We supply teaching and research laboratories that run gel electrophoresis, often with several tanks on one bench. We need a bench power supply that drives up to four tanks at once.

1. Volume: 400 a year. Target build cost is 230 euros each, with at most 3,000 euros of tooling in total.
2. Output: regulated direct current up to 300 V and 1000 mA, 300 W continuous, shared by the four tanks. The user sets limits for voltage, current, power and time.
3. Tank leads: shrouded 4 mm safety plugs, red and black, in pairs 19.05 mm apart. They go in 19 mm. The unit must take 30 N on any lead without damage.
4. Mains: 230 V ±10%, 50 Hz, through a detachable cord with an IEC 60320 C13 connector, which can take 50 N to push home. The user switches off both conductors from the front.
5. Bench space, without cords: 350 mm wide, 200 mm deep and 150 mm high at most.
6. Mass: 2.5 kg at most, because units are carried between rooms.
7. Voltage and current can be read from 2 m. The controls work with gloves on, at 5 N or less wherever a finger lands on them.
8. Room temperature 0 to 40 °C. Surfaces that can be touched stay below 60 °C.
9. Buffer spilled on the top or run down the front must not reach live parts. The unit is wiped with water or 70% ethanol.
10. Safety to IEC 61010-1. The output is isolated from earth, with no more than 0.5 mA from either pole to earth through a person. The output sockets are dead within 1 s of a stop. Connectors apart, no opening in the case is wider than 4 mm.

The designer's answer:

## What the brief turns into

- **Heat.** 300 V × 1 A is 300 W. I plan for 350 W from the mains, so 50 W stays in the case.
- **Forces.** 30 N on a lead and 50 N on the mains cord, both through the panels.
- **Two limits steer the layout:** 2.5 kg rules on the power conversion, and 3,000 euros of tooling rules on the case.

## Main choices

| Question | Taken | Alternative | Why it loses |
|---|---|---|---|
| Conversion | half bridge at 55 kHz | 50 Hz transformer | for 300 W it weighs about 3 kg alone, against 2.5 kg for the whole unit |
| Case | bent sheet shells, flat end plates | moulded halves | two moulds this size cost tens of thousands of euros |
| Shell material | 3 mm ABS, 0.43 kg the pair | 1 mm steel | 1.1 kg, and both shells need paint and an earth bond |
| Cooling | 60 mm fan | closed case | even at 350 × 200 × 150 mm (0.3 m²), 50 W at 5 W/m²K puts the inside air 33 K above the room |
| Sockets | two columns, one per pole | one row of pairs | poles alternate, so a straight link would cross the other pole's tabs |
| Controls | keys under one foil | push buttons | five openings to seal against buffer |

## Getting 300 V from a sagging mains

Rectified 230 V gives 325 V, and the half bridge puts 162 V on the primary. With 32 and 86 turns the pulses are 162 × 86 / 32 = 435 V.

The hard case is 207 V mains at full load. I estimate that the bus dips to 255 V. At 92% duty that leaves 127.5 × 86 / 32 × 0.92 = 315 V, and about 302 V after losses. The margin is 2 V.

The ETD39 core has a 12.4 mm centre leg (121 mm²). Flux there is 127.5 × 0.92 / (4 × 55,000 × 32 × 121 mm²) = 0.14 T, which suits power ferrite.

Margin tapes of 3 mm beside both windings give a 6 mm path round the 0.5 mm barrier. Two bare strips on the power board part the mains, the earthed control circuit and the floating output. A relay joins the sockets to the output only during a run.

## Two shells that share one bend

Each shell is a U, 300 × 170 mm, and they meet at half height. They differ only in the floor holes, so one bending form serves both. The two aluminium plates are 114 mm high, stand on the floor and carry the roof.

Four steel angles bridge the seam. Each bolts to a plate and takes one screw from each shell, 10 mm either side of the seam.

The mains cord is the worst load. I treat the rear plate as a beam between the angles' studs, 270 mm apart:

- **Plate, across the fan slots:** 50 × 40 × 171 / 270 = 1,267 N mm on 38.7 mm³, so 33 MPa. The inlet sits high, but even the 19 mm strip above the slots alone would see 100 MPa, about half of yield.
- **Angle, across its nut holes:** 50 × 12 / 20 mm³ = 30 MPa, or 60 MPa if only its upper half works.
- **Shell, if one screw takes everything:** 50 / (4 × 3) = 4 MPa.

A 30 N push on a lead gives 23 MPa across the socket holes of the front plate, or 46 MPa if only the upper half works.

## A front panel only 3 mm deep

The bought mains rocker snaps into panels of 0.8 to 3 mm. The stack is a 2 mm plate, 0.25 mm shim, 0.3 mm spacer and 0.175 mm overlay: 2.725 mm. A 2.5 mm plate would make 3.2 mm, and the rocker would not latch.

- **Keys.** The spacer is open under the whole key, 27 × 12.5 mm. A carbon-coated pad on the overlay's back travels 0.25 mm on to the key circuit, also when the finger lands off its middle. Air leaves through a hole under each key.
- **Displays.** Standoffs of 8 mm bring the 8 mm high displays flush with the plate's face. Digits are 14 mm high; a rule of distance / 200 asks for 10 mm at 2 m.
- **Sockets.** D-shaped holes stop them turning. One straight 1 mm wire joins the four tabs of each pole.

## Air in, buffer out

Air enters by 13 slots in the rear plate and 28 in the floor, and leaves through the fan. At 14 m³/h, half the fan's free flow, 50 W warms it by 50 / (1.2 × 1005 × 0.0039) = 11 K. The heat sink's fins face the fan, 11 mm away.

The roof has no openings and overhangs the overlay by 6 mm. The floor slots lie in front of the power board, which stands on 15 mm posts, so they also drain what creeps behind the panel. Half of them are on the left, because slots on the right alone would let buffer collect under the 300 V tabs.

Bare plates would leave 0.5 mm open at each side, through which buffer could reach those tabs. They fill the height from floor to roof, so their seals lie outside them: a frame of closed-cell sponge, 4 mm wide and 2 mm thick, on the overlay and another on the rear plate. The frames are cut 0.5 mm larger all round, so both shells squeeze them. Strips of the same 2 mm sponge, squeezed to 1.4 mm, fill the side seams.

## Pieces we make

| Piece | Material | Process | What it asks of the shape |
|---|---|---|---|
| Shells | ABS V0 | cut from sheet, bent hot over a form | one thickness, holes clear of the bends |
| Front and rear plates | aluminium 5052-H32 | laser-cut, studs pressed in | flat, no dedicated tool |
| Brackets | galvanised steel DX51D | laser-cut, bent, nuts pressed in | holes away from the bend |
| Shim, spacer, overlay, key contacts | PET | cut, printed or coated where needed, laminated | round corners, lands for adhesive |
| Display filters | PC | cut from sheet | plain outline |
| Edge and seam seals | EPDM sponge rubber | cut from self-adhesive 2 mm sheet | drawn as squeezed; frames cut 0.5 mm larger all round |
| Key circuit, two boards | FR4 | etched, drilled, populated | bare strips between circuits |
| Heat sink | aluminium 6063-T6 | sawn from stock profile, drilled, tapped | even fins |
| Windings | copper, insulating tape | wound on bought formers | margins at both ends of the transformer's |
| Socket links | tinned copper | cut from wire | straight |

Bought complete: sockets, rocker, filtered and fused inlet, fan, displays, cores, formers, MOSFETs, thermostat, feet, posts and fasteners.

## Order of assembly

1. Wind the transformer and choke, and glue in their cores.
2. Screw the thermostat and MOSFETs to the heat sink; fit it and the wound parts to the power board.
3. Press studs and standoffs into the front plate, laminate the films, stick on the sponge frame, then fit sockets, links, rocker, display board and brackets.
4. Press studs into the rear plate, stick on its sponge frame, then fit brackets, inlet and fan.
5. Fit feet, posts and power board to the lower shell, then both plates.
6. Connect the harnesses, calibrate, stick the sponge strips on the lower shell's edges, press the upper shell down on them and screw it, then test earth bond and insulation.

## Check against the brief

| Need | Verdict |
|---|---|
| 1 Cost, tooling | not costed; bent sheet, stock profile and catalogue parts serve it, but parts, labour and the bending form must be priced before release |
| 2 Output and limits | to be tested, first at 207 V mains, where the margin is 2 V |
| 3 Leads, 30 N | met: 19.05 mm pairs, 19 mm depth; 30 N along the plug, with the case held: met, 23 to 46 MPa in the plate against about 190; standing free: open, it tips at 12 N; 30 N sideways: to be tested |
| 4 Mains | C14 inlet and two-pole front switch: met; 50 N, with the case held: met, 33 to 100 MPa in the plate, which yields at about 190; standing free: open, it tips at 12 N; full output over the mains range: to be tested |
| 5 Size | met: 306 × 175 × 128 mm over screw heads and rocker, against 350 × 200 × 150 mm |
| 6 Mass | met: 1.77 kg against 2.5 kg |
| 7 Reading, controls | 2 m: met, 14 mm digits against 10 mm; key force and use with gloves: to be tested, force estimated at 2.4 N in the middle and 3.4 N at 9 mm from it; mains rocker: 5 N near its end, missed closer to its pivot; a sealed two-pole push-button that takes 5 N or less anywhere on its face must replace it; one that carries the mains current has still to be found, and its fit in the panel worked out |
| 8 Temperatures | to be tested; outgoing air is about 51 °C in a 40 °C room |
| 9 Spills, wiping | mains rocker: missed, the gap round it leads to its live blades, hence the sealed switch under 7; the rest: to be tested, with ethanol on the ABS bends, with buffer running down over the sockets, and with buffer running off the back of the roof above the open slots |
| 10 Safety | openings met: 3.5 mm against 4 mm; isolation, 0.5 mA and 1 s: to be tested |

Weak spots that stay open:

- The unit is light. A push on a top socket tips it at about 17.4 × 70 / 100.6 = 12 N, and so does one on the inlet, which sits as high, so the other hand must steady it. The buyer has yet to be asked whether that will do; if not, the case needs a clamp to the bench.
- There is no power-factor stage, so the mains current has the harmonics of a plain rectifier. They have to be worked out against IEC 61000-3-2 before release; if they exceed its limits, such a stage must be added.

Open point. The model that follows still lacks this, and it holds up the release:

- the new mains switch

design.py (build123d, millimetres) builds the pieces and their assembly, and ends with product, the parts list, where each made piece names the folder of its shop programs. Its other words: bodies: what moves as one, the first standing still; joins: how the copies of a body hold; joints: a tree, each at 0 in the pose drawn; after: joints that move first; holds_by: the pair that keeps a setting, or hand, or load; stops: copies that meet at the end of a range; followers: pushed along until they touch; springs: their two ends; cables: drawn only; order: each copy with the way it comes from, and how far; show: about six seconds of the product at work; along: threaded on before the wire is fixed; yearly: how many are made in a year; spec: the ratings, loads, sizes and flows of such a product; harnesses: wires and cables with their ends, holds and runs, cut to length. Part 1 of 2:

FILE: design.py
"""Electrophoresis power supply, 300 V, 1000 mA."""
import math

from build123d import *


# Case: two U shells that meet at half height
WIDTH, DEPTH, HEIGHT = 300, 170, 120
WALL, BEND_R, SEAM_GAP = 3, 3, 1.4
SEAL_W, SEAL_T = 4, 2  # sponge, drawn as squeezed: the frames are cut 0.5 larger all round, the seam strips are 2 thick
FOOT_D, FOOT_H, FOOT_SEAT = 15, 8, 2.2
SEAM_Z = FOOT_H + HEIGHT / 2
CASE_SCREW_Y, CASE_SCREW_Z = (-64, 69), (-10, 10)
M3_CLEAR, M4_CLEAR = 3.4, 4.5
FEET = [(x, y) for x in (-125, 125) for y in (-70, 70)]
FLOOR_VENT, FLOOR_VENTS = (3.5, 16), [(side * (16 + n * 7), -64) for side in (-1, 1) for n in range(14)]  # air for the mains corner, and a drain behind the panel

# The plates stand on the floor and carry the roof; places on a plate count from its middle, as seen from outside
PLATE_T, PLATE_PLAY = 2, 0.5
PLATE_W, PLATE_H, PLATE_R = WIDTH - 2 * (WALL + PLATE_PLAY), HEIGHT - 2 * WALL, BEND_R
BRACKET_T, BRACKET_LEG, BRACKET_H, BRACKET_HOLE_AT, BRACKET_STUD_Y = 1.5, 20, 64, 12, (-24, 24)
CLINCH_HOLE, STANDOFF_HOLE, STANDOFF_L, LUG_T = 5.4, 4.2, 8, 0.8
BRACKET_STUDS = [(side * (WIDTH / 2 - WALL - BRACKET_HOLE_AT), y) for side in (-1, 1) for y in BRACKET_STUD_Y]
FRONT_EARTHS, REAR_EARTHS = [(108, 25), (-77, -22)], [(-116, 10), (-116, -8)]

# Front panel: shim, spacer and an unbroken overlay, laminated on pins in the socket holes; each thickness includes its adhesive
SHIM_T, SPACER_T, OVERLAY_T, FILM_INSET, SEAT_PLAY = 0.25, 0.3, 0.175, 0.2, 0.3
FILM = (PLATE_W - 2 * FILM_INSET, PLATE_H - 2 * FILM_INSET)
SPACER_Z = PLATE_T + SHIM_T
OVERLAY_Z = SPACER_Z + SPACER_T
PANEL_T = OVERLAY_Z + OVERLAY_T
SOCKET_X, SOCKET_Y, SOCKET_PAIR, SOCKET_PITCH = -105, -31, 19.05, 21.2
SOCKET_HOLE, SOCKET_HOLE_FLAT, SOCKET_FILM_HOLE = 12.1, 5.4, 12.2  # the flat keeps a socket from turning
RED_SOCKETS, BLACK_SOCKETS = [[(SOCKET_X + side * SOCKET_PAIR / 2, SOCKET_Y + row * SOCKET_PITCH) for row in range(4)] for side in (-1, 1)]
WINDOW, WINDOWS = (50.5, 18.5), [(-35.3, 29), (40, 29)]
LAMP_WINDOW, LAMP_OFFSET, LAMP_PITCH = (6, 2.8), 35.5, 4.9  # plain windows for the lit legends
LAMPS = [(x + LAMP_OFFSET, y + row * LAMP_PITCH) for (x, y), rows in zip(WINDOWS, [(1.5, -1.5), (1.5, 0.5, -0.5, -1.5)]) for row in rows]
FILTER, INLAY_R, FILTER_OFFSET = (70, 25), 1, 6.5
FILTERS = [(x + FILTER_OFFSET, y) for x, y in WINDOWS]
KEY, KEY_R, KEY_X, KEY_Y, KEY_PITCH = (27, 12.5), 1.5, 9.5, -37, 30
KEY_NAMES = ["set", "up", "down", "program", "run"]
KEYS = [(KEY_X + n * KEY_PITCH, KEY_Y) for n in range(-2, 3)]
CONTACT, CONTACT_T = (26.6, 12.1), 0.05
KEY_TRAVEL = SPACER_T - CONTACT_T
CIRCUIT, CIRCUIT_AT = (156, 34), (KEY_X, -30)
KEY_VENTS, KEY_VENT_D, PLATE_VENT_D = [(x - 12, y) for x, y in KEYS], 1, 2  # the air under a key escapes into the case
CIRCUIT_SEAT, FILTER_SEAT = [(w + 2 * SEAT_PLAY, h + 2 * SEAT_PLAY) for w, h in (CIRCUIT, FILTER)]
TAIL_SLOT, TAIL_AT = (18, 16, 2), (66, -21)
ROCKER_AT = (114, -30)
ROCKER_CUT, ROCKER_FILM_CUT = (22, 28.7), (22.4, 29.9)  # the switch snaps into panels of 0.8 to 3

# Rear plate
INLET_AT, INLET_CUT, INLET_SCREW_X = (-95, 32), (27.5, 32), (-20, 20)
FAN_AT, FAN_S, FAN_T, FAN_PITCH, FAN_BORE, FAN_HUB, FAN_BASE = (-30, 10), 60, 15, 50, 57, 29, 2.4
INLET_SCREWS = [(INLET_AT[0] + x, INLET_AT[1]) for x in INLET_SCREW_X]
FAN_SCREWS = [(FAN_AT[0] + i * FAN_PITCH / 2, FAN_AT[1] + j * FAN_PITCH / 2) for i in (-1, 1) for j in (-1, 1)]
VENT_W, VENT_PITCH, VENT_L, VENT_AT = 3.5, 6, 50, (75, 10)
REAR_VENTS = [(FAN_AT[0] + n * VENT_PITCH, FAN_AT[1], round(2 * math.sqrt((FAN_BORE / 2) ** 2 - (n * VENT_PITCH) ** 2))) for n in range(-4, 5)]
REAR_VENTS += [(VENT_AT[0] + n * VENT_PITCH, VENT_AT[1], VENT_L) for n in range(-6, 7)]

# Boards; the display board turns its parts to the rear and its displays to the plate
BOARD_T, BOARD_R, BOARD_HOLE = 1.6, 3, 3.2
DISPLAY_BOARD, DISPLAY_BOARD_AT = (162, 62), (9, 19)
DISPLAY_POSTS = [(DISPLAY_BOARD_AT[0] + x, DISPLAY_BOARD_AT[1] + y) for x in (-75, 75) for y in (-26, 26)]
DISPLAY, DISPLAY_CUT, DIGIT_PITCH, DIGIT, DIGIT_SLANT, SEGMENT_W = (50.3, 19, 8), (51.3, 20), 12.7, (6.6, 12.8), 8, 1.3
DISPLAY_PINS, DISPLAY_PIN_HOLE = [((n - 2.5) * 2.54, y) for y in (-7.62, 7.62) for n in range(6)], 1
POWER_BOARD, POST_H = (270, 110), 15
POSTS = [(x, y) for x in (-128, 128) for y in (-49, 49)] + [(-38, 49), (-20, -49)]
TIE_POST, TIE_POST_H, SADDLE, SADDLE_BASE, SADDLE_REACH = (139, -20), 40, (9, 16, 5.5), 2, 8
RIBBON_X, RIBBON_NETS = -42, ["+5V", "GND", "V_PWM", "I_PWM", "V_MON", "I_MON", "ENABLE", "FAULT", "TEMP", "GND"]
TAIL_NETS = [f"KEY_{name.upper()}" for name in KEY_NAMES] + ["GND"]

# Half bridge: two TO-247 MOSFETs and a thermostat on a length of stock comb profile, fins upright
SINK_X, SINK_D, SINK_H, SINK_WALL, SINK_LIFT, SINK_TAP = 38, 20, 50, 6, 4, 8
FIN_T, FIN_PITCH, FINS = 2, 8, 9
SINK_W = (FINS - 1) * FIN_PITCH + FIN_T
THERMOSTAT_Z, THERMOSTAT_H, THERMOSTAT_EAR, THERMOSTAT_TABS = 42, 11, 0.7, {"1": (-6, 0), "2": (6, 0)}
FET, FET_LIFT, FET_HOLE_Z, FET_PITCH, FET_LEAD_Y, FET_LEAD_HOLE, PAD = (15.9, 5, 20.8), 5.4, 20, 5.45, 2.6, 1.5, (21, 0.25, 26)
FET_X, FET_Y = (-12, 12), 32
SINK_Y = FET_Y + FET_LEAD_Y + PAD[1]
SINK_HOLES = [(x, SINK_WALL / 2) for x in (-28, 28)]
SINK_FACE_HOLES = [(x, z) for z in (FET_HOLE_Z, THERMOSTAT_Z) for x in FET_X]
SINK_SCREWS = [(SINK_X + x, SINK_Y + y) for x, y in SINK_HOLES]

# Transformer and 3.3 mH output choke, both on ETD39 cores; 162 V x 86 / 32 gives pulses of 435 V
PRIMARY_TURNS, SECONDARY_TURNS, CHOKE_TURNS, SWITCHING_HZ = 32, 86, 130, 55000
TRANSFORMER_AT, CHOKE_AT = (-20, 20), (-100, 24)
CORE_W, CORE_L, CORE_T, CORE_WINDOW_D, CORE_WINDOW_L, CHOKE_GAP = 39.1, 19.8, 12.5, 30.1, 14.6, 1
COIL_Z, FORMER_BORE, FORMER_D, FORMER_L, FLANGE_D, FLANGE_T = 17, 12.8, 15, 25.7, 29, 1.3
FORMER_ROW, FORMER_PIN_HOLE = 15.24, 1.3
FORMER_PINS = [(x, (n - 3.5) * 5.08) for x in (-FORMER_ROW, FORMER_ROW) for n in range(8)]
PRIMARY_D, BARRIER_D, SECONDARY_D, WRAP_D, CHOKE_D, MARGIN = 20.5, 21.5, 26, 26.5, 21, 3
PRIMARY_PINS, SECONDARY_PINS, CHOKE_PINS = (15, 10), (7, 2), (15, 2)

# Bought units
SOCKET_HEAD, SOCKET_HEAD_H, SOCKET_NECK, SOCKET_FLAT, SOCKET_L, SOCKET_TUBE, SOCKET_RECESS, SOCKET_EYE = 14.5, 1.8, 12, 5.3, 22, 5, 3, 26.8
SHROUD_GAP, PLUG_TRAVEL, LEAD_IN = (6.4, 8.6), 19, 0.5
EYE_D, LINK_D, LINK_L = 1.6, 1, 3 * SOCKET_PITCH + 4  # soft wire
ROCKER_RIM, ROCKER_DEPTH, ROCKER_R, ROCKER_W, ROCKER_TILT, ROCKER_TAB_L = (25, 31, 2.2), 17, 12.7, 19, 15, 9
ROCKER_PUSH, ROCKER_CURVE = (8, 6.9), [[0, 0], [0.5, 4.6], [5, 4], [12.5, 2.7], [16, 0], [20, -0.8], [29.5, -1.9], [2 * ROCKER_TILT, 4]]
ROCKER_TABS = {"L in": (5.5, 0), "N in": (-5.5, 0), "L out": (5.5, 10), "N out": (-5.5, 10)}
INLET_T, INLET_DEPTH, INLET_TAB_L, INLET_PINS = 3, 45, 8, {"L": (-7, 3), "N": (7, 3), "PE": (0, 7)}

# Each pole of the mains switch: a sprung plunger in the rocker rides over a blade, which tips on the middle terminal
POLES, TAB, CHAMBER = {pole: ROCKER_TABS[f"{pole} in"][0] for pole in "LN"}, (6.3, 0.8), (7, 24, 15.5)
ROCKER_HEEL, BARREL_D, BARREL_L, BARREL_BORE, SPRING_SEAT = 3, 5.4, 9, 3.3, 4
PLUNGER_D, PLUNGER_L, SPRING_D, SPRING_WIRE, SPRING_FREE, SPRING_RATE = 3.2, 8, 3, 0.4, 11, 1.48  # 10 active coils
BLADE, BLADE_TAIL, BLADE_DEPTH, BLADE_TILT, BLADE_REST, BLADE_NECK, BLADE_PLAY = (6, 16, 0.8), 5.5, 13, 7, 5, 4, 0.2
RIVET_D, RIVET_H, RIVET_Y, TERMINAL_ARM, REST_RIB = 4, 0.6, 8.3, 6.5, (4, 1.5, 3)
BLADE_TOP = TAB[1] / 2 + BLADE[2]
ROCKER_WELL = ROCKER_R * math.sin(math.asin(ROCKER_HEEL / ROCKER_R) + math.radians(ROCKER_TILT))
PLUNGER_REACH = PLUNGER_D / 2 + (BLADE_DEPTH * math.cos(math.radians(BLADE_TILT)) - BLADE_TOP - PLUNGER_D / 2) / math.cos(math.radians(ROCKER_TILT + BLADE_TILT))
PLUNGER_TRAVEL, SPRING_L = 1, SPRING_SEAT + PLUNGER_REACH - PLUNGER_L

UP, DOWN = (Align.CENTER, Align.CENTER, Align.MIN), (Align.CENTER, Align.CENTER, Align.MAX)
FLIP = Rot(0, 180, 0)


def make_shell(floor_holes=False):
    """A U of grained sheet that stands on its floor."""
    leg = (HEIGHT - SEAM_GAP) / 2
    with BuildPart() as shell:
        with BuildSketch(Plane.XZ):
            with Locations((0, HEIGHT / 2)):
                RectangleRounded(WIDTH, HEIGHT, BEND_R + WALL)
                RectangleRounded(WIDTH - 2 * WALL, HEIGHT - 2 * WALL, BEND_R, mode=Mode.SUBTRACT)
            Rectangle(WIDTH, 2 * leg, mode=Mode.INTERSECT)
        extrude(amount=DEPTH / 2, both=True)
        with BuildSketch(Plane.YZ):
            with Locations(*[(y, HEIGHT / 2 + CASE_SCREW_Z[0]) for y in CASE_SCREW_Y]):
                Circle(M4_CLEAR / 2)
        extrude(amount=WIDTH, both=True, mode=Mode.SUBTRACT)
        if floor_holes:
            with BuildSketch():
                with Locations(*FEET, *POSTS, TIE_POST):
                    Circle(M3_CLEAR / 2)
                with Locations(*FLOOR_VENTS):
                    SlotOverall(*FLOOR_VENT[::-1], rotation=90)
            extrude(amount=WALL, mode=Mode.SUBTRACT)
    return shell.part


def make_upper_shell():
    return make_shell()


def make_lower_shell():
    return make_shell(floor_holes=True)


def make_edge_seal():
    """A frame that closes the gap between a plate and the shells, from outside."""
    with BuildPart() as seal:
        with BuildSketch():
            RectangleRounded(WIDTH - 2 * WALL, HEIGHT - 2 * WALL, BEND_R)
            RectangleRounded(WIDTH - 2 * (WALL + SEAL_W), HEIGHT - 2 * (WALL + SEAL_W), BEND_R, mode=Mode.SUBTRACT)
        extrude(amount=SEAL_T)
    return seal.part


def make_seam_seal():
    with BuildPart() as seal:
        Box(WALL, DEPTH, SEAM_GAP)
    return seal.part


def film_outline():
    """What the three films of the front panel share."""
    with BuildSketch() as outline:
        RectangleRounded(*FILM, PLATE_R)
        with Locations(*RED_SOCKETS, *BLACK_SOCKETS):
            Circle(SOCKET_FILM_HOLE / 2, mode=Mode.SUBTRACT)
        with Locations(ROCKER_AT):
            Rectangle(*ROCKER_FILM_CUT, mode=Mode.SUBTRACT)
    return outline.sketch


def windows(size):
    with BuildSketch() as openings:
        with Locations(*WINDOWS):
            Rectangle(*size)
        with Locations(*LAMPS):
            Rectangle(*LAMP_WINDOW)
    return openings.sketch


def flatted(diameter, flat):
    with BuildSketch() as section:
        Circle(diameter / 2)
        with Locations((flat, 0)):
            Rectangle(diameter, diameter, align=(Align.MIN, Align.CENTER), mode=Mode.SUBTRACT)
    return section.sketch


def stud_holes(earths):
    with BuildSketch() as holes:
        with Locations(*BRACKET_STUDS):
            Circle(3 / 2)
        with Locations(*earths):
            Circle(4 / 2)
    return holes.sketch


def make_front_plate():
    socket_hole = flatted(SOCKET_HOLE, SOCKET_HOLE_FLAT)
    with BuildPart() as plate:
        with BuildSketch():
            RectangleRounded(PLATE_W, PLATE_H, PLATE_R)
            add(windows(DISPLAY_CUT), mode=Mode.SUBTRACT)
            add(stud_holes(FRONT_EARTHS), mode=Mode.SUBTRACT)
            with Locations(*RED_SOCKETS, *BLACK_SOCKETS):
                add(socket_hole, mode=Mode.SUBTRACT)
            with Locations(ROCKER_AT):
                Rectangle(*ROCKER_CUT, mode=Mode.SUBTRACT)
            with Locations(*DISPLAY_POSTS):
                Circle(STANDOFF_HOLE / 2, mode=Mode.SUBTRACT)
            with Locations(*KEY_VENTS):
                Circle(PLATE_VENT_D / 2, mode=Mode.SUBTRACT)
            with Locations(TAIL_AT):
                RectangleRounded(*TAIL_SLOT, mode=Mode.SUBTRACT)
        extrude(amount=PLATE_T)
    return plate.part


def make_panel_shim():
    """Its seats place the key circuit and the filters, and bring the face level with them."""
    with BuildPart() as shim:
        with BuildSketch():
            add(film_outline())
            with Locations(CIRCUIT_AT):
                RectangleRounded(*CIRCUIT_SEAT, INLAY_R, mode=Mode.SUBTRACT)
            with Locations(*FILTERS):
                RectangleRounded(*FILTER_SEAT, INLAY_R, mode=Mode.SUBTRACT)
        extrude(amount=SHIM_T)
    return shim.part


def make_key_circuit():
    with BuildPart() as circuit:
        with BuildSketch():
            with Locations(CIRCUIT_AT):
                RectangleRounded(*CIRCUIT, INLAY_R)
            with Locations(*KEY_VENTS):
                Circle(KEY_VENT_D / 2, mode=Mode.SUBTRACT)
        extrude(amount=SHIM_T)
    return circuit.part


def make_display_filter():
    with BuildPart() as pane:
        with BuildSketch():
            RectangleRounded(*FILTER, INLAY_R)
        extrude(amount=SHIM_T)
    return pane.part


def make_key_spacer():
    """Open under the whole face of each key."""
    with BuildPart() as spacer:
        with BuildSketch():
            add(film_outline())
            add(windows(WINDOW), mode=Mode.SUBTRACT)
            with Locations(*KEYS):
                RectangleRounded(*KEY, KEY_R, mode=Mode.SUBTRACT)
        extrude(amount=SPACER_T)
    return spacer.part


def make_key_contact():
    """A carbon-coated pad on the overlay's back; it bridges the circuit's combs wherever it is pressed."""
    with BuildPart() as pad:
        with BuildSketch():
            RectangleRounded(*CONTACT, KEY_R)
        extrude(amount=CONTACT_T)
    return pad.part


def make_overlay():
    with BuildPart() as overlay:  # clear, without the print on its back
        extrude(film_outline(), OVERLAY_T)
    return overlay.part


def make_rear_plate():
    with BuildPart() as plate:
        with BuildSketch():
            RectangleRounded(PLATE_W, PLATE_H, PLATE_R)
            add(stud_holes(REAR_EARTHS), mode=Mode.SUBTRACT)
            with Locations(INLET_AT):  # IEC 60320 C14
                RectangleRounded(*INLET_CUT, 2, mode=Mode.SUBTRACT)
            with Locations(*INLET_SCREWS):
                Circle(M3_CLEAR / 2, mode=Mode.SUBTRACT)
            with Locations(*FAN_SCREWS):
                Circle(M4_CLEAR / 2, mode=Mode.SUBTRACT)
            for x, y, length in REAR_VENTS:
                with Locations((x, y)):
                    SlotOverall(length, VENT_W, rotation=90, mode=Mode.SUBTRACT)
        extrude(amount=PLATE_T)
    return plate.part


def make_bracket():
    """An angle with its heel on the y axis: one leg lies on the plate, the other along the shells."""
    with BuildPart() as bracket:
        with BuildSketch(Plane.XZ) as section:
            Rectangle(BRACKET_LEG, BRACKET_T, align=Align.MIN)
            Rectangle(BRACKET_T, BRACKET_LEG, align=Align.MIN)
            fillet(section.vertices().sort_by_distance((BRACKET_T, BRACKET_T))[0], BRACKET_T)
            fillet(section.vertices().sort_by_distance((0, 0))[0], 2 * BRACKET_T)
        extrude(amount=BRACKET_H / 2, both=True)
        with Locations(*[(BRACKET_HOLE_AT, y, BRACKET_T) for y in BRACKET_STUD_Y]):
            Hole(M3_CLEAR / 2)
        with Locations(*[Location((BRACKET_T, y, BRACKET_HOLE_AT), (0, 90, 0)) for y in CASE_SCREW_Z]):
            Hole(CLINCH_HOLE / 2)
    return bracket.part


def on_display_board(x, y):
    """A place of the front panel in the display board's own coordinates."""
    return DISPLAY_BOARD_AT[0] - x, y - DISPLAY_BOARD_AT[1]


def make_display_board():
    with BuildPart() as board:
        with BuildSketch():
            RectangleRounded(*DISPLAY_BOARD, BOARD_R)
            with Locations(*[on_display_board(*at) for at in DISPLAY_POSTS]):
                Circle(BOARD_HOLE / 2, mode=Mode.SUBTRACT)
            with Locations(*[on_display_board(*at) for at in WINDOWS]), Locations(*DISPLAY_PINS):
                Circle(DISPLAY_PIN_HOLE / 2, mode=Mode.SUBTRACT)
        extrude(amount=BOARD_T)
    return board.part


def make_power_board():
    with BuildPart() as board:
        with BuildSketch():
            RectangleRounded(*POWER_BOARD, BOARD_R)
            with Locations(*POSTS, *SINK_SCREWS):
                Circle(BOARD_HOLE / 2, mode=Mode.SUBTRACT)
            with Locations(TRANSFORMER_AT, CHOKE_AT), Locations(*FORMER_PINS):
                Circle(FORMER_PIN_HOLE / 2, mode=Mode.SUBTRACT)
            with Locations(*[(SINK_X + x, FET_Y) for x in FET_X]), GridLocations(FET_PITCH, 0, 3, 1):
                Circle(FET_LEAD_HOLE / 2, mode=Mode.SUBTRACT)
        extrude(amount=BOARD_T)
    return board.part


def sink_section():
    corners = [(SINK_W / 2, 0), (-SINK_W / 2, 0)]
    for n in range(FINS):
        left = n * FIN_PITCH - SINK_W / 2
        corners += [(left, SINK_WALL), (left, SINK_D), (left + FIN_T, SINK_D), (left + FIN_T, SINK_WALL)]
    with BuildSketch() as section:
        Polygon(*reversed(corners[:2] + corners[3:-1]), align=None)
        fillet(section.vertices(), 0.5)
    return section.sketch


def make_heat_sink():
    with BuildPart() as sink:
        with BuildSketch(Plane.XY.offset(SINK_LIFT)):
            add(sink_section())
        extrude(amount=SINK_H)
        with Locations(*[(x, y, SINK_LIFT) for x, y in SINK_HOLES]):
            Cylinder(3 / 2, SINK_TAP, align=UP, mode=Mode.SUBTRACT)  # M3
        with Locations(*[Location((x, 0, z), (-90, 0, 0)) for x, z in SINK_FACE_HOLES]):
            Cylinder(3 / 2, SINK_WALL, align=UP, mode=Mode.SUBTRACT)  # M3
    return sink.part


def make_ring(bore, outside, length, align=Align.CENTER):
    with BuildPart() as ring:
        Cylinder(outside / 2, length, align=align)
        Cylinder(bore / 2, length, align=align, mode=Mode.SUBTRACT)
    return ring.part


# Windings are the room they fill; their sleeved ends, which are soldered to the formers' pins, are not drawn
def make_primary_winding():
    return make_ring(FORMER_D, PRIMARY_D, FORMER_L - 2 * MARGIN)


def make_primary_margin():
    return make_ring(FORMER_D, PRIMARY_D, MARGIN)


def make_winding_barrier():
    return make_ring(PRIMARY_D, BARRIER_D, FORMER_L)


def make_secondary_winding():
    return make_ring(BARRIER_D, SECONDARY_D, FORMER_L - 2 * MARGIN)


def make_secondary_margin():
    return make_ring(BARRIER_D, SECONDARY_D, MARGIN)


def make_outer_wrap():
    return make_ring(SECONDARY_D, WRAP_D, FORMER_L)


def make_choke_winding():
    return make_ring(FORMER_D, CHOKE_D, FORMER_L)


def make_socket_link():
    with BuildPart() as link:
        Cylinder(LINK_D / 2, LINK_L)
    return link.part


# Bought parts


def make_core_half(gap=0):
    """ETD39; its legs end at x = 0, and the middle one is ground back by the gap."""
    with BuildPart() as core:
        with BuildSketch(Plane.YZ):
            Rectangle(CORE_W, CORE_T)
        extrude(amount=CORE_L)
        with BuildSketch(Plane.YZ):
            Circle(CORE_WINDOW_D / 2)
        extrude(amount=CORE_WINDOW_L, mode=Mode.SUBTRACT)
        with BuildSketch(Plane.YZ.offset(gap)):
            Circle(CORE_T / 2 - 0.05)
        extrude(amount=CORE_WINDOW_L - gap)
    return core.part


def make_coil_former():
    with BuildPart() as former:
        with Locations(Location((0, 0, COIL_Z), (0, 90, 0))):
            Cylinder(FLANGE_D / 2, FORMER_L + 2 * FLANGE_T)
            add(make_ring(FORMER_D, FLANGE_D, FORMER_L), mode=Mode.SUBTRACT)
            Cylinder(FORMER_BORE / 2, 2 * FORMER_L, mode=Mode.SUBTRACT)
        with GridLocations(2 * FORMER_ROW, 0, 2, 1):
            Box(4, 42, COIL_Z - CORE_T / 2, align=UP)  # pin rails, on which the core rests
        with Locations(*FORMER_PINS):
            Cylinder(0.5, 3.5, align=DOWN)
    return former.part


def make_mosfet():
    """TO-247, with its back on y = 0."""
    with BuildPart() as fet:
        with Locations((0, -FET[1] / 2, FET_LIFT)):
            Box(*FET, align=UP)
        with Locations((0, -FET_LEAD_Y, FET_LIFT)), GridLocations(FET_PITCH, 0, 3, 1):
            Box(1.2, 0.6, FET_LIFT + 3.5, align=DOWN)
        with Locations(Location((0, 0, FET_HOLE_Z), (90, 0, 0))):
            Hole(1.8)
    return fet.part


def make_insulating_pad():
    with BuildPart() as pad:
        with Locations((0, -PAD[1] / 2, FET_LIFT + FET[2] / 2)):
            Box(*PAD)
        with Locations(Location((0, 0, FET_HOLE_Z), (90, 0, 0))):
            Hole(1.55)
    return pad.part


def make_thermostat():
    """A half-inch snap disc with its sensing face on z = 0."""
    with BuildPart() as thermostat:
        with BuildSketch():
            Circle(10)
            with Locations(*[(x, 0) for x in FET_X]):
                Circle(4)
            make_hull()
            with Locations(*[(x, 0) for x in FET_X]):
                Circle(M3_CLEAR / 2, mode=Mode.SUBTRACT)
        extrude(amount=THERMOSTAT_EAR)
        Cylinder(7.5, THERMOSTAT_H, align=UP)
        with Locations(*[(x, y, THERMOSTAT_H) for x, y in THERMOSTAT_TABS.values()]):
            Box(0.8, 6.3, 9, align=UP)
    return thermostat.part


def make_display_segments():
    """Four slanted figures of eight with their points, cast in one with the resin behind them."""
    (w, h), lean = DIGIT, math.tan(math.radians(DIGIT_SLANT))
    with BuildPart() as segments:
        with Locations((0, 0, DISPLAY[2] - 2)):
            Box(DISPLAY[0] - 1, DISPLAY[1] - 1, 1, align=UP)
        with BuildSketch(Plane.XY.offset(DISPLAY[2] - 1)):
            with GridLocations(DIGIT_PITCH, 0, 4, 1):
                with Locations(*[(y * lean, y) for y in (-h / 2, 0, h / 2)]):
                    Rectangle(w - SEGMENT_W - 0.6, SEGMENT_W)
                with Locations(*[(x + y * lean, y) for x in (-w / 2, w / 2) for y in (-h / 4, h / 4)]):
                    Rectangle(SEGMENT_W, h / 2 - 0.8, rotation=-DIGIT_SLANT)
                with Locations((w / 2 + SEGMENT_W, -h / 2)):
                    Circle(SEGMENT_W / 2)
        extrude(amount=1)
    return segments.part


def make_display_body():
    with BuildPart() as body:
        Box(*DISPLAY, align=UP)
        add(make_display_segments(), mode=Mode.SUBTRACT)
        with Locations(*DISPLAY_PINS):
            Cylinder(0.35, 3, align=DOWN)
    return body.part


def make_socket_body():
    """Takes a shrouded 4 mm plug (IEC 61010-031), which goes in 19."""
    with BuildPart() as body:
        Cylinder(SOCKET_HEAD / 2, SOCKET_HEAD_H, align=UP)
        fillet(body.edges().sort_by(Axis.Z)[-1], 1.2)
        extrude(flatted(SOCKET_NECK, SOCKET_FLAT), -SOCKET_L)
        with Locations((0, 0, SOCKET_HEAD_H)):
            Hole(2.1)
            add(make_ring(*SHROUD_GAP, PLUG_TRAVEL, DOWN), mode=Mode.SUBTRACT)
        bore, _, gap, _ = body.edges().filter_by(GeomType.CIRCLE).group_by(Axis.Z)[-1].sort_by(SortBy.RADIUS)
        chamfer([bore, gap], LEAD_IN)
        with Locations((0, 0, SOCKET_HEAD_H - SOCKET_RECESS)):
            Cylinder(SOCKET_TUBE / 2, SOCKET_L, align=DOWN, mode=Mode.SUBTRACT)
    return body.part


def make_socket_contact():
    with BuildPart() as contact:
        with Locations((0, 0, -SOCKET_L)):
            Cylinder(SOCKET_TUBE / 2, SOCKET_L + SOCKET_HEAD_H - SOCKET_RECESS, align=UP)
            Box(4.8, 0.8, 8, align=DOWN)
        with Locations((0, 0, 1.5 - SOCKET_L)):
            Cylinder(2.03, SOCKET_L, align=UP, mode=Mode.SUBTRACT)
        with Locations(Location((0, 0, -SOCKET_EYE), (90, 0, 0))):
            Cylinder(EYE_D / 2, 3, mode=Mode.SUBTRACT)
    return contact.part


def switch_pole():
    """What stands still round a blade, about the blade's axis."""
    with BuildPart() as pole:
        Box(*TAB, CHAMBER[2] - BLADE_DEPTH, align=DOWN)  # middle terminal: a round edge between two ears
        Cylinder(TAB[1] / 2, TAB[0], rotation=(0, 90, 0))
        ear = (TAB[0] - BLADE_NECK) / 2 - BLADE_PLAY
        with GridLocations(TAB[0] - ear, 0, 2, 1):
            Box(ear, TAB[1], BLADE_TOP, align=UP)
        with Locations(Rot(-BLADE_TILT, 0, 0) * Pos(0, BLADE_REST, TAB[1] / 2)):
            Box(*REST_RIB, align=DOWN)  # the open blade rests on this rib
        with Locations(Rot(BLADE_TILT, 0, 0) * Pos(0, RIVET_Y, BLADE_TOP + RIVET_H)):
            Cylinder(RIVET_D / 2, RIVET_H, align=UP)  # fixed contact, under the bent end of the outer terminal
            with Locations((0, (TERMINAL_ARM - RIVET_D) / 2, RIVET_H)):
                Box(TAB[0], TERMINAL_ARM, TAB[1], align=UP)
    return pole.part


def make_rocker_housing():
    w, l = ROCKER_CUT[0] - 0.3, ROCKER_CUT[1] - 0.3
    pole = switch_pole()
    with BuildPart() as housing:
        Box(*ROCKER_RIM, align=UP)
        fillet(housing.edges().filter_by(Axis.Z), 1)
        chamfer(housing.faces().sort_by(Axis.Z)[-1].edges(), 0.5)
        Box(w, l, ROCKER_DEPTH, align=DOWN)
        with BuildSketch(Plane.YZ):  # snap wedges
            Polygon((l / 2, -PANEL_T), (l / 2 + 0.7, -PANEL_T), (l / 2, -11), align=None)
            mirror(about=Plane.YZ)
        extrude(amount=5, both=True)
        with Locations((0, 0, -ROCKER_WELL)):  # the well's floor stops the rocker both ways
            Box(ROCKER_W + 0.3, 2 * ROCKER_R + 0.3, 10, align=UP, mode=Mode.SUBTRACT)
        with Locations(*[(x, 0) for x in POLES.values()]):
            Box(*CHAMBER, align=DOWN, mode=Mode.SUBTRACT)
            with Locations((0, 0, -BLADE_DEPTH)):
                add(pole)  # the brass terminals are drawn in one with the housing
        Cylinder(0.65, ROCKER_W + 1.6, rotation=(0, 90, 0), mode=Mode.SUBTRACT)
        with Locations(*[(x, y, -ROCKER_DEPTH) for x, y in ROCKER_TABS.values()]):
            Box(*TAB, ROCKER_TAB_L, align=DOWN)
    return housing.part


def make_rocker():
    """Level, with a hollow face; it pivots about x."""
    with BuildPart() as rocker:
        with BuildSketch(Plane.YZ):
            Circle(ROCKER_R)
            with Locations((0, 34.5)):
                Circle(28.7, mode=Mode.SUBTRACT)
            with Locations((0, -ROCKER_HEEL)):
                Rectangle(2 * ROCKER_R, ROCKER_R, align=(Align.CENTER, Align.MAX), mode=Mode.SUBTRACT)
        extrude(amount=ROCKER_W / 2, both=True)
        Cylinder(0.6, ROCKER_W + 1.5, rotation=(0, 90, 0))
        with Locations(*[(x, 0, -BARREL_L) for x in POLES.values()]):
            Cylinder(BARREL_D / 2, BARREL_L, align=UP)
            Cylinder(BARREL_BORE / 2, BARREL_L + SPRING_SEAT, align=UP, mode=Mode.SUBTRACT)
    return rocker.part


def make_switch_plunger():
    """Its round nose is at the origin."""
    with BuildPart() as plunger:
        with Locations((0, 0, PLUNGER_D / 2)):
            Sphere(PLUNGER_D / 2)
            Cylinder(PLUNGER_D / 2, PLUNGER_L - PLUNGER_D / 2, align=UP)
    return plunger.part


def make_plunger_spring():
    return make_ring(SPRING_D - 2 * SPRING_WIRE, SPRING_D, SPRING_L, UP)


def make_contact_blade():
    """It tips about x; the ears of the middle terminal stand in its notches."""
    with BuildPart() as blade:
        with BuildSketch(Plane.XY.offset(BLADE_TOP)):
            with Locations((0, BLADE[1] / 2 - BLADE_TAIL)):
                Rectangle(*BLADE[:2])
            with GridLocations(BLADE[0], 0, 2, 1):
                Rectangle(BLADE[0] - BLADE_NECK, TAB[1] + 2 * BLADE_PLAY, mode=Mode.SUBTRACT)
        extrude(amount=-BLADE[2])
        with Locations((0, RIVET_Y, BLADE_TOP)):
            Cylinder(RIVET_D / 2, RIVET_H, align=UP)
    return blade.part


def make_inlet():
    """IEC 60320 C14, with a fuse drawer below it and a line filter behind."""
    mouth = [(-12.3, -3.3), (12.3, -3.3), (12.3, 8.3), (7.3, 13.3), (-7.3, 13.3), (-12.3, 8.3)]
    with BuildPart() as inlet:
        with BuildSketch():
            RectangleRounded(31, 36, 2)
            with Locations(*[(x, 0) for x in INLET_SCREW_X]):
                Circle(5)
            make_hull()
        extrude(amount=INLET_T)
        with BuildSketch():
            RectangleRounded(INLET_CUT[0] - 0.4, INLET_CUT[1] - 0.4, 2.3)
        extrude(amount=-INLET_DEPTH)
        with BuildSketch(Plane.XY.offset(INLET_T)):
            Polygon(*mouth, align=None)
        extrude(amount=-16.5, mode=Mode.SUBTRACT)
        with BuildSketch(Plane.XY.offset(INLET_T)):
            with Locations((0, -10.2)):
                Rectangle(24, 8)
                Rectangle(23, 7, mode=Mode.SUBTRACT)
        extrude(amount=-1.5, mode=Mode.SUBTRACT)
        for name, (x, y) in INLET_PINS.items():
            with Locations((x, y, INLET_T - 16.5)):
                Box(2, 4, 15 if name == "PE" else 12, align=UP)
            with Locations((x, y, -INLET_DEPTH)):
                Box(0.8, 4.8, INLET_TAB_L, align=DOWN)
        with Locations(*[(x, 0, INLET_T) for x in INLET_SCREW_X]):
            CounterSinkHole(M3_CLEAR / 2, 3.36, counter_sink_angle=90)
    return inlet.part


def make_fan_frame():
    with BuildPart() as frame:
        with BuildSketch():
            RectangleRounded(FAN_S, FAN_S, 4)
            Circle(FAN_BORE / 2, mode=Mode.SUBTRACT)
            with GridLocations(FAN_PITCH, FAN_PITCH, 2, 2):
                Circle(2.15, mode=Mode.SUBTRACT)
        extrude(amount=FAN_T)
        Cylinder(FAN_HUB / 2, FAN_BASE, align=UP)
        with PolarLocations((FAN_BORE + FAN_HUB) / 4, 3, start_angle=180):
            Box((FAN_BORE - FAN_HUB) / 2 + 1, 3.8, FAN_BASE, align=UP)
    return frame.part


def make_fan_rotor():
    height = FAN_T - FAN_BASE - 1
    with BuildPart() as rotor:
        with Locations((0, 0, FAN_BASE + 0.4 + height / 2)):
            with PolarLocations((FAN_BORE + FAN_HUB) / 4 - 1, 7):
                Box((FAN_BORE - FAN_HUB) / 2 + 3, 15, 1, rotation=(42, 0, 0))
            Cylinder(FAN_BORE / 2 - 0.8, height, mode=Mode.INTERSECT)
            Cylinder(FAN_HUB / 2, height)
    return rotor.part


def make_foot():
    with BuildPart() as foot:
        Cone(6.25, FOOT_D / 2, FOOT_H, align=DOWN)
        fillet(foot.edges().sort_by(Axis.Z)[0], 1)
        Hole(1.65)
        with Locations((0, 0, -FOOT_SEAT)):
            Cylinder(3.4, FOOT_H, align=DOWN, mode=Mode.SUBTRACT)
        add(make_foot_washer(), mode=Mode.SUBTRACT)
    return foot.part


def make_foot_washer():
    with BuildPart() as washer:
        with Locations((0, 0, -FOOT_SEAT)):
            Cylinder(4.2, 1, align=UP)
        Hole(1.65)
    return washer.part


def make_tie_saddle():
    """Its screw is at the origin; the tie passes under the bridge beside it."""
    with BuildPart() as saddle:
        with Locations((0, SADDLE_REACH / 2)):
            Box(*SADDLE[:2], SADDLE_BASE, align=UP)
        Hole(M3_CLEAR / 2)
        with Locations((0, SADDLE_REACH)):
            Box(5, 8, SADDLE[2], align=UP)
        with Locations((0, SADDLE_REACH, SADDLE_BASE)):
            Box(5, 4.5, 2, align=UP, mode=Mode.SUBTRACT)
    return saddle.part


def make_pan_screw(d, length):
    head, high = {3: (5.6, 2.4), 4: (8, 3.1)}[d]
    with BuildPart() as screw:
        Cylinder(head / 2, high, align=UP)
        fillet(screw.edges().sort_by(Axis.Z)[-1], 0.55 * high)
        with BuildSketch(Plane.XZ, Plane.YZ):  # cross recess
            Polygon((-0.55 * d, high), (-0.15 * d, 0.25 * high), (0.15 * d, 0.25 * high), (0.55 * d, high), align=None)
        extrude(amount=d / 8, both=True, mode=Mode.SUBTRACT)
        Cylinder(d / 2, length, align=DOWN)
    return screw.part


def make_countersunk_screw(length):
    with BuildPart() as screw:
        Cone(1.5, 3.36, 1.86, align=DOWN)
        Cylinder(1.5, length, align=DOWN)
        with BuildSketch():
            RegularPolygon(1, 6, major_radius=False)
        extrude(amount=-1.1, mode=Mode.SUBTRACT)
    return screw.part


def make_nut(d, across_flats, height):
    with BuildPart() as nut:
        with BuildSketch():
            RegularPolygon(across_flats / 2, 6, major_radius=False)
            Circle(d / 2, mode=Mode.SUBTRACT)
        extrude(amount=height)
    return nut.part


# The flush heads of clinch studs and standoffs, and the lock nuts' nylon collars, are left plain
def make_stud(d, length):
    with BuildPart() as stud:
        Cylinder(d / 2, length, align=UP)
    return stud.part


def make_clinch_nut():
    with BuildPart() as nut:
        Cylinder(7.9 / 2, 2, align=UP)
        Cylinder(CLINCH_HOLE / 2, 0.9, align=DOWN)
        Hole(2)
    return nut.part


# Frames: the inner faces of the plates with z outward, and the top of each board
FRONT = Location((0, CASE_SCREW_Y[0] - BRACKET_HOLE_AT, SEAM_Z), (90, 0, 0))
REAR = Location((0, CASE_SCREW_Y[1] + BRACKET_HOLE_AT, SEAM_Z), (90, 0, 0)) * FLIP
FACE = FRONT * Pos(0, 0, PANEL_T)
BEHIND_DISPLAYS = FRONT * Pos(0, 0, PLATE_T - STANDOFF_L)
POWER = Pos(0, 0, FOOT_H + WALL + POST_H + BOARD_T)
SINK = POWER * Pos(SINK_X, SINK_Y)
THERMOSTAT = SINK * Pos(0, 0, THERMOSTAT_Z) * Rot(90, 0, 0)
FET_SCREWS = [SINK * Pos(x, -PAD[1] - FET[1], FET_HOLE_Z) * Rot(90, 0, 0) for x in FET_X]
TIE = Pos(*TIE_POST, FOOT_H + WALL + TIE_POST_H)
COILS = [POWER * Pos(*at, COIL_Z) for at in (TRANSFORMER_AT, CHOKE_AT)]
MARGINS = [COILS[0] * Rot(0, 90, 0) * Pos(0, 0, side * (FORMER_L - MARGIN) / 2) for side in (-1, 1)]
ROCKER = FACE * Pos(*ROCKER_AT)
PLUNGERS = [ROCKER * Rot(ROCKER_TILT, 0, 0) * Pos(x, 0, -PLUNGER_REACH) for x in POLES.values()]
BLADES = [ROCKER * Pos(x, 0, -BLADE_DEPTH) * Rot(-BLADE_TILT, 0, 0) for x in POLES.values()]
INLET = REAR * Pos(*INLET_AT, PLATE_T)
FAN = REAR * Pos(*FAN_AT) * FLIP
CORNERS = [plate * Rot(0, 0, turn) * Pos(WIDTH / 2 - WALL, 0) * FLIP for plate in (FRONT, REAR) for turn in (0, 180)]
STUDS = [plate * Pos(*at) * FLIP for plate in (FRONT, REAR) for at in BRACKET_STUDS]
EARTHS = [plate * Pos(*at) * FLIP for plate, places in ((FRONT, FRONT_EARTHS), (REAR, REAR_EARTHS)) for at in places]
SOCKETS = [FACE * Pos(*at) for at in RED_SOCKETS + BLACK_SOCKETS]
LINKS = [FACE * Pos(x, y + 1.5 * SOCKET_PITCH, -SOCKET_EYE - (EYE_D - LINK_D) / 2) * Rot(-90, 0, 0) for x, y in (RED_SOCKETS[0], BLACK_SOCKETS[0])]

if __name__ == "__main__":
    socket, contact, former, fet, pad = make_socket_body(), make_socket_contact(), make_coil_former(), make_mosfet(), make_insulating_pad()
    bracket, m3_nut, m4_nut, m3x6 = make_bracket(), make_nut(3, 5.5, 2.4), make_nut(4, 7, 3.2), make_pan_screw(3, 6)
    assembly = Compound(children=[
        Pos(0, 0, FOOT_H) * make_lower_shell(),  # Lower shell-1
        Pos(0, 0, FOOT_H + HEIGHT) * FLIP * make_upper_shell(),  # Upper shell-1
        *[place * make_edge_seal() for place in (FACE, REAR * Pos(0, 0, PLATE_T))],  # Edge seal
        *[Pos(side * (WIDTH - WALL) / 2, 0, SEAM_Z) * make_seam_seal() for side in (-1, 1)],  # Seam seal
        *[Pos(side * WIDTH / 2, y, SEAM_Z + z) * Rot(0, side * 90, 0) * make_pan_screw(4, 8) for z in CASE_SCREW_Z for side in (-1, 1) for y in CASE_SCREW_Y],  # Case screw
        *[corner * bracket for corner in CORNERS],  # Bracket
        *[corner * Pos(BRACKET_T, y, BRACKET_HOLE_AT) * Rot(0, 90, 0) * make_clinch_nut() for corner in CORNERS for y in CASE_SCREW_Z],  # Clinch nut
        *[place * Pos(0, 0, -PLATE_T) * make_stud(3, 8) for place in STUDS],  # Bracket stud
        *[place * Pos(0, 0, BRACKET_T) * m3_nut for place in STUDS],  # Bracket nut
        *[place * Pos(0, 0, -PLATE_T) * make_stud(4, 10) for place in EARTHS],  # Earth stud
        *[place * Pos(0, 0, LUG_T) * make_ring(4.1, 7.6, 0.9, UP) for place in EARTHS],  # Lock washer
        *[place * Pos(0, 0, LUG_T + 0.9) * m4_nut for place in EARTHS],  # Earth nut
        FRONT * make_front_plate(),  # Front plate-1
        FRONT * Pos(0, 0, PLATE_T) * make_panel_shim(),  # Panel shim-1
        FRONT * Pos(0, 0, PLATE_T) * make_key_circuit(),  # Key circuit-1
        *[FRONT * Pos(*at, PLATE_T) * make_display_filter() for at in FILTERS],  # Display filter
        FRONT * Pos(0, 0, SPACER_Z) * make_key_spacer(),  # Key spacer-1
        *[FRONT * Pos(*at, SPACER_Z + KEY_TRAVEL) * make_key_contact() for at in KEYS],  # Key contact
        FRONT * Pos(0, 0, OVERLAY_Z) * make_overlay(),  # Overlay-1
        *[place * socket for place in SOCKETS[:4]],  # Red socket
        *[place * socket for place in SOCKETS[4:]],  # Black socket
        *[place * contact for place in SOCKETS],  # Socket contact
        *[place * Pos(0, 0, -PANEL_T) * FLIP * make_nut(SOCKET_NECK, 14, 3) for place in SOCKETS],  # Socket nut
        *[place * make_socket_link() for place in LINKS],  # Socket link
        ROCKER * make_rocker_housing(),  # Mains switch-1
        ROCKER * Rot(ROCKER_TILT, 0, 0) * make_rocker(),  # Rocker-1
        *[place * make_switch_plunger() for place in PLUNGERS],  # Switch plunger
        *[place * Pos(0, 0, PLUNGER_L) * make_plunger_spring() for place in PLUNGERS],  # Plunger spring
        *[place * make_contact_blade() for place in BLADES],  # Contact blade
        *[BEHIND_DISPLAYS * Pos(*at) * make_ring(3, STANDOFF_HOLE, STANDOFF_L, UP) for at in DISPLAY_POSTS],  # Display standoff
        BEHIND_DISPLAYS * Pos(*DISPLAY_BOARD_AT) * FLIP * make_display_board(),  # Display board-1
        *[BEHIND_DISPLAYS * Pos(*at) * make_display_body() for at in WINDOWS],  # LED display
        *[BEHIND_DISPLAYS * Pos(*at) * make_display_segments() for at in WINDOWS],  # LED segments
        *[BEHIND_DISPLAYS * Pos(*at, -BOARD_T) * FLIP * m3x6 for at in DISPLAY_POSTS],  # Display screw
        REAR * make_rear_plate(),  # Rear plate-1
        INLET * make_inlet(),  # Mains inlet-1
        *[REAR * Pos(*at, PLATE_T + INLET_T) * make_countersunk_screw(10) for at in INLET_SCREWS],  # Inlet screw
        *[REAR * Pos(*at) * FLIP * m3_nut for at in INLET_SCREWS],  # Inlet nut
        FAN * make_fan_frame(),  # Fan frame-1
        FAN * make_fan_rotor(),  # Fan rotor-1
        *[REAR * Pos(*at, PLATE_T) * make_pan_screw(4, 25) for at in FAN_SCREWS],  # Fan screw
        *[REAR * Pos(*at, -FAN_T) * FLIP * make_nut(4, 7, 5) for at in FAN_SCREWS],  # Fan nut
        *[Pos(*at, FOOT_H) * make_foot() for at in FEET],  # Foot
        *[Pos(*at, FOOT_H) * make_foot_washer() for at in FEET],  # Foot washer
        *[Pos(*at, FOOT_H - FOOT_SEAT) * FLIP * make_pan_screw(3, 12) for at in FEET],  # Foot screw
        *[Pos(*at, FOOT_H + WALL) * make_nut(3, 5.5, 4) for at in FEET],  # Foot nut
        *[Pos(*at, FOOT_H) * FLIP * make_pan_screw(3, 10) for at in [*POSTS, TIE_POST]],  # Floor screw
        *[Pos(*at, FOOT_H + WALL) * make_nut(3, 5.5, POST_H) for at in POSTS],  # Board post
        Pos(*TIE_POST, FOOT_H + WALL) * make_nut(3, 5.5, TIE_POST_H),  # Tie post-1
        TIE * make_tie_saddle(),  # Tie saddle-1
        TIE * Pos(0, 0, SADDLE_BASE) * make_pan_screw(3, 8),  # Saddle screw-1
        POWER * Pos(0, 0, -BOARD_T) * make_power_board(),  # Power board-1
        *[POWER * Pos(*at) * make_pan_screw(3, 8) for at in POSTS],  # Board screw
        SINK * make_heat_sink(),  # Heat sink-1
        *[POWER * Pos(*at) * make_ring(3.2, 6, SINK_LIFT, UP) for at in SINK_SCREWS],  # Sink spacer
        *[POWER * Pos(*at, -BOARD_T) * FLIP * make_pan_screw(3, 12) for at in SINK_SCREWS],  # Sink screw
        THERMOSTAT * make_thermostat(),  # Thermostat-1
        *[THERMOSTAT * Pos(x, 0, THERMOSTAT_EAR) * m3x6 for x in FET_X],  # Thermostat screw
        *[SINK * Pos(x, 0) * pad for x in FET_X],  # Insulating pad
        *[SINK * Pos(x, -PAD[1]) * fet for x in FET_X],  # MOSFET
        *[place * make_ring(3.2, 7, 0.5, UP) for place in FET_SCREWS],  # MOSFET washer
        *[place * Pos(0, 0, 0.5) * make_ring(3.1, 6.2, 0.8, UP) for place in FET_SCREWS],  # MOSFET lock washer
        *[place * Pos(0, 0, 0.5 + 0.8) * make_pan_screw(3, 12) for place in FET_SCREWS],  # MOSFET screw
        COILS[0] * Pos(0, 0, -COIL_Z) * former,  # Transformer former-1
        *[place * make_primary_margin() for place in MARGINS],  # Primary margin
        COILS[0] * Rot(0, 90, 0) * make_primary_winding(),  # Primary winding-1
        COILS[0] * Rot(0, 90, 0) * make_winding_barrier(),  # Winding barrier-1
        *[place * make_secondary_margin() for place in MARGINS],  # Secondary margin
        COILS[0] * Rot(0, 90, 0) * make_secondary_winding(),  # Secondary winding-1
        COILS[0] * Rot(0, 90, 0) * make_outer_wrap(),  # Outer wrap-1

        *[COILS[0] * Rot(0, 0, turn) * make_core_half() for turn in (0, 180)],  # Transformer core
        COILS[1] * Pos(0, 0, -COIL_Z) * former,  # Choke former-1
        COILS[1] * Rot(0, 90, 0) * make_choke_winding(),  # Choke winding-1
        *[COILS[1] * Rot(0, 0, turn) * make_core_half(CHOKE_GAP / 2) for turn in (0, 180)],  # Choke core
    ])


def point(frame, x=0, y=0, z=0):
    return [round(v, 3) for v in (frame * Pos(x, y, z)).position]


def copies(name, *numbers):
    """The first so many copies of a piece, or those from the first number to the second."""
    return [f"{name}-{n}" for n in range(numbers[0] if len(numbers) > 1 else 1, numbers[-1] + 1)]


def made(folder, material, finish, **more):
    return {"folder": folder, "material": material, "finish": finish, **more}


def bought(name, material, finish, grams, **more):
    return {"bought": name, "material": material, "finish": finish, "grams": grams, **more}


def thread(male, d, pitch, start, end):
    return {"male": male, "d": d, "pitch": pitch, "from": start, "to": end}


def put(names, way=None, travel=30):
    return {"put": names, "from": way, "travel": travel} if way else {"put": names}


def group(name, *steps):
    return {"group": name, "steps": list(steps)}


def lug(stud, out):
    """A ring terminal between the bare plate and the lock washer of an earth stud."""
    return {"on": f"Earth stud-{stud}", "by": "ring M4", "at": point(EARTHS[stud - 1]), "out": out, "row": AFT if stud <= len(FRONT_EARTHS) else FORE}


def tabs(copy, width, frame, places, z, out):
    pins = {name: point(frame, *at, z) for name, at in places.items()}
    return {"on": copy, "by": f"spade {width}", "at": [sum(axis) / len(pins) for axis in zip(*pins.values())], "out": out, "pins": pins}


def header(board, ref, **more):
    return {"board": f"{board}-1", "ref": ref, **more}


def lead_act(name, curve):
    return {"act": name, "mate": "4 mm plug", "grip": "Red socket-1", "at": point(SOCKETS[0], z=SOCKET_HEAD_H), "hold": "Upper shell-1",
            "by": ["lantern spring of the plug in the brass tube"], "curve": curve, "source": "usual value for 4 mm plugs"}


def rocker_act(name, end, curve):
    """A finger on the upper (1) or lower (-1) end of the rocker."""
    return {"act": name, "joint": "power", "from": curve[0][0], "to": curve[-1][0], "grip": "Rocker-1", "hold": "Upper shell-1",
            "at": point(ROCKER * Rot(ROCKER_TILT, 0, 0), 0, end * ROCKER_PUSH[0], ROCKER_PUSH[1]),
            "by": [*copies("Plunger spring", 2), *CLICKS], "curve": curve, "source": "worked"}


LEFT, RIGHT, FORE, AFT, BELOW, ABOVE = [-1, 0, 0], [1, 0, 0], [0, -1, 0], [0, 1, 0], [0, 0, -1], [0, 0, 1]
CREAM = "#e9e3d2 plastic"
SAFETY_SOCKET = "4 mm safety socket with rounded flange, M12 x 1 with a flat, 24 A, 1000 V"
ROCKER_SWITCH = f"rocker switch 31 x 25 with hollow rocker, snap-in, 2-pole, 16 A 250 V, 5 N (plungers sprung at {SPRING_RATE} N/mm, free length {SPRING_FREE})"
CLICKS = [[f"Switch plunger-{n}", f"Contact blade-{n}"] for n in (1, 2)]
LED_DISPLAY = "seven-segment LED display, 4 digits 14.2 mm, red, common cathode, 2 V 0.3 W"
AXIAL_FAN = "axial fan 60 x 60 x 15, 12 V 1.6 W, 28 m3/h"
RUBBER_FOOT = "non-slip rubber foot 15 x 8, 50 Shore A, screw hole M3, 5 kg"
COIL_FORMER = bought("coil former ETD39, horizontal, 16 pins", "PBT-GF30 V0", "black plastic", 9)
LIVE, NEUTRAL, EARTH = "0.75 mm2 brown", "0.75 mm2 blue", "0.75 mm2 green-yellow"
SOCKET_THREAD = [thread(True, SOCKET_NECK, 1, [0, 0, -SOCKET_L], [0, 0, 0])]


def bracket_steps(first, inward):
    """Two brackets with their pressed nuts go onto the studs of one plate."""
    steps = []
    for n in (first, first + 1):
        side = LEFT if CORNERS[n - 1].position.X > 0 else RIGHT
        steps += [group(f"corner {n}", put([f"Bracket-{n}"]), put(copies("Clinch nut", 2 * n - 1, 2 * n), side)), put([f"@corner {n}"], inward)]
    return steps + [put(copies("Bracket nut", 2 * first - 1, 2 * first + 2), inward)]


def coil_steps(name, windings):
    return group(name.lower(), put([f"{name} former-1"]), *[{"put": layer, "in_place": "wound"} for layer in windings],
                 put([f"{name} core-1"], RIGHT), put([f"{name} core-2"], LEFT))


product = {
    "name": "Electrophoresis power supply, 300 V, 1000 mA",
    "yearly": 400,
    "pieces": {
        "Lower shell": made("lower_shell", "ABS V0", CREAM),
        "Upper shell": made("upper_shell", "ABS V0", CREAM),
        "Front plate": made("front_plate", "aluminium 5052-H32", "aluminium"),
        "Rear plate": made("rear_plate", "aluminium 5052-H32", "aluminium"),
        "Bracket": made("bracket", "galvanised steel DX51D", "zinc steel"),
        "Panel shim": made("panel_shim", "PET", "white plastic"),
        "Key circuit": made("key_circuit", "FR4", "black"),
        "Key spacer": made("key_spacer", "PET", "#d0d1d4 plastic"),
        "Key contact": made("key_contact", "PET", "#5a5b62 plastic", flexible=True),
        "Overlay": made("overlay", "PET", "clear", flexible=True),
        "Display filter": made("display_filter", "PC", "clear #dc1e2d"),
        "Edge seal": made("edge_seal", "EPDM sponge rubber", "black rubber"),
        "Seam seal": made("seam_seal", "EPDM sponge rubber", "black rubber"),
        "Socket link": made("socket_link", "copper", "tin"),
        "Display board": made("display_board", "FR4", "green"),
        "Power board": made("power_board", "FR4", "green"),
        "Heat sink": made("heat_sink", "aluminium 6063-T6", "black anodised aluminium"),
        "Primary winding": made("primary_winding", "copper winding", "copper"),
        "Primary margin": made("primary_margin", "insulation winding", "white plastic"),
        "Winding barrier": made("winding_barrier", "insulation winding", "yellow plastic"),
        "Secondary margin": made("secondary_margin", "insulation winding", "white plastic"),
        "Outer wrap": made("outer_wrap", "insulation winding", "yellow plastic"),
        "Secondary winding": made("secondary_winding", "copper winding", "copper"),
        "Choke winding": made("choke_winding", "copper winding", "copper"),
        "Transformer former": COIL_FORMER,
        "Choke former": COIL_FORMER,
        "Transformer core": bought("ferrite core half ETD39, MnZn power grade", "ferrite", "dark grey paint", 30),
        "Choke core": bought("ferrite core half ETD39, MnZn power grade, gap 0.5", "ferrite", "dark grey paint", 30),
        "MOSFET": bought("N-channel MOSFET 500 V 20 A, gate charge 40 nC, TO-247, loss 4 W", "epoxy", "black plastic", 6),
        "Insulating pad": bought("thermal insulating pad for TO-247, 0.25 mm, 4 kV", "silicone", "grey rubber", 0.3),
        "LED display": bought(LED_DISPLAY, "PBT", "#9c1822 plastic", 7),
        "LED segments": bought(LED_DISPLAY, "epoxy", "#f0606a plastic", 2),
        "Thermostat": bought("bimetal disc thermostat, 90 C, opens when hot, 10 A", "phenolic", "black plastic", 6),
        "Red socket": bought(SAFETY_SOCKET, "pa6", "#c8202c plastic", 2.3, threads=SOCKET_THREAD),
        "Black socket": bought(SAFETY_SOCKET, "pa6", "black plastic", 2.3, threads=SOCKET_THREAD),
        "Socket contact": bought(SAFETY_SOCKET, "brass, nickel-plated", "nickel", 2),
        "Socket nut": bought(SAFETY_SOCKET, "brass, nickel-plated", "nickel", 1.5, threads=[thread(False, SOCKET_NECK, 1, [0, 0, 0], [0, 0, 3])]),
        "Mains switch": bought(ROCKER_SWITCH, "pa66", "black plastic", 9.2),
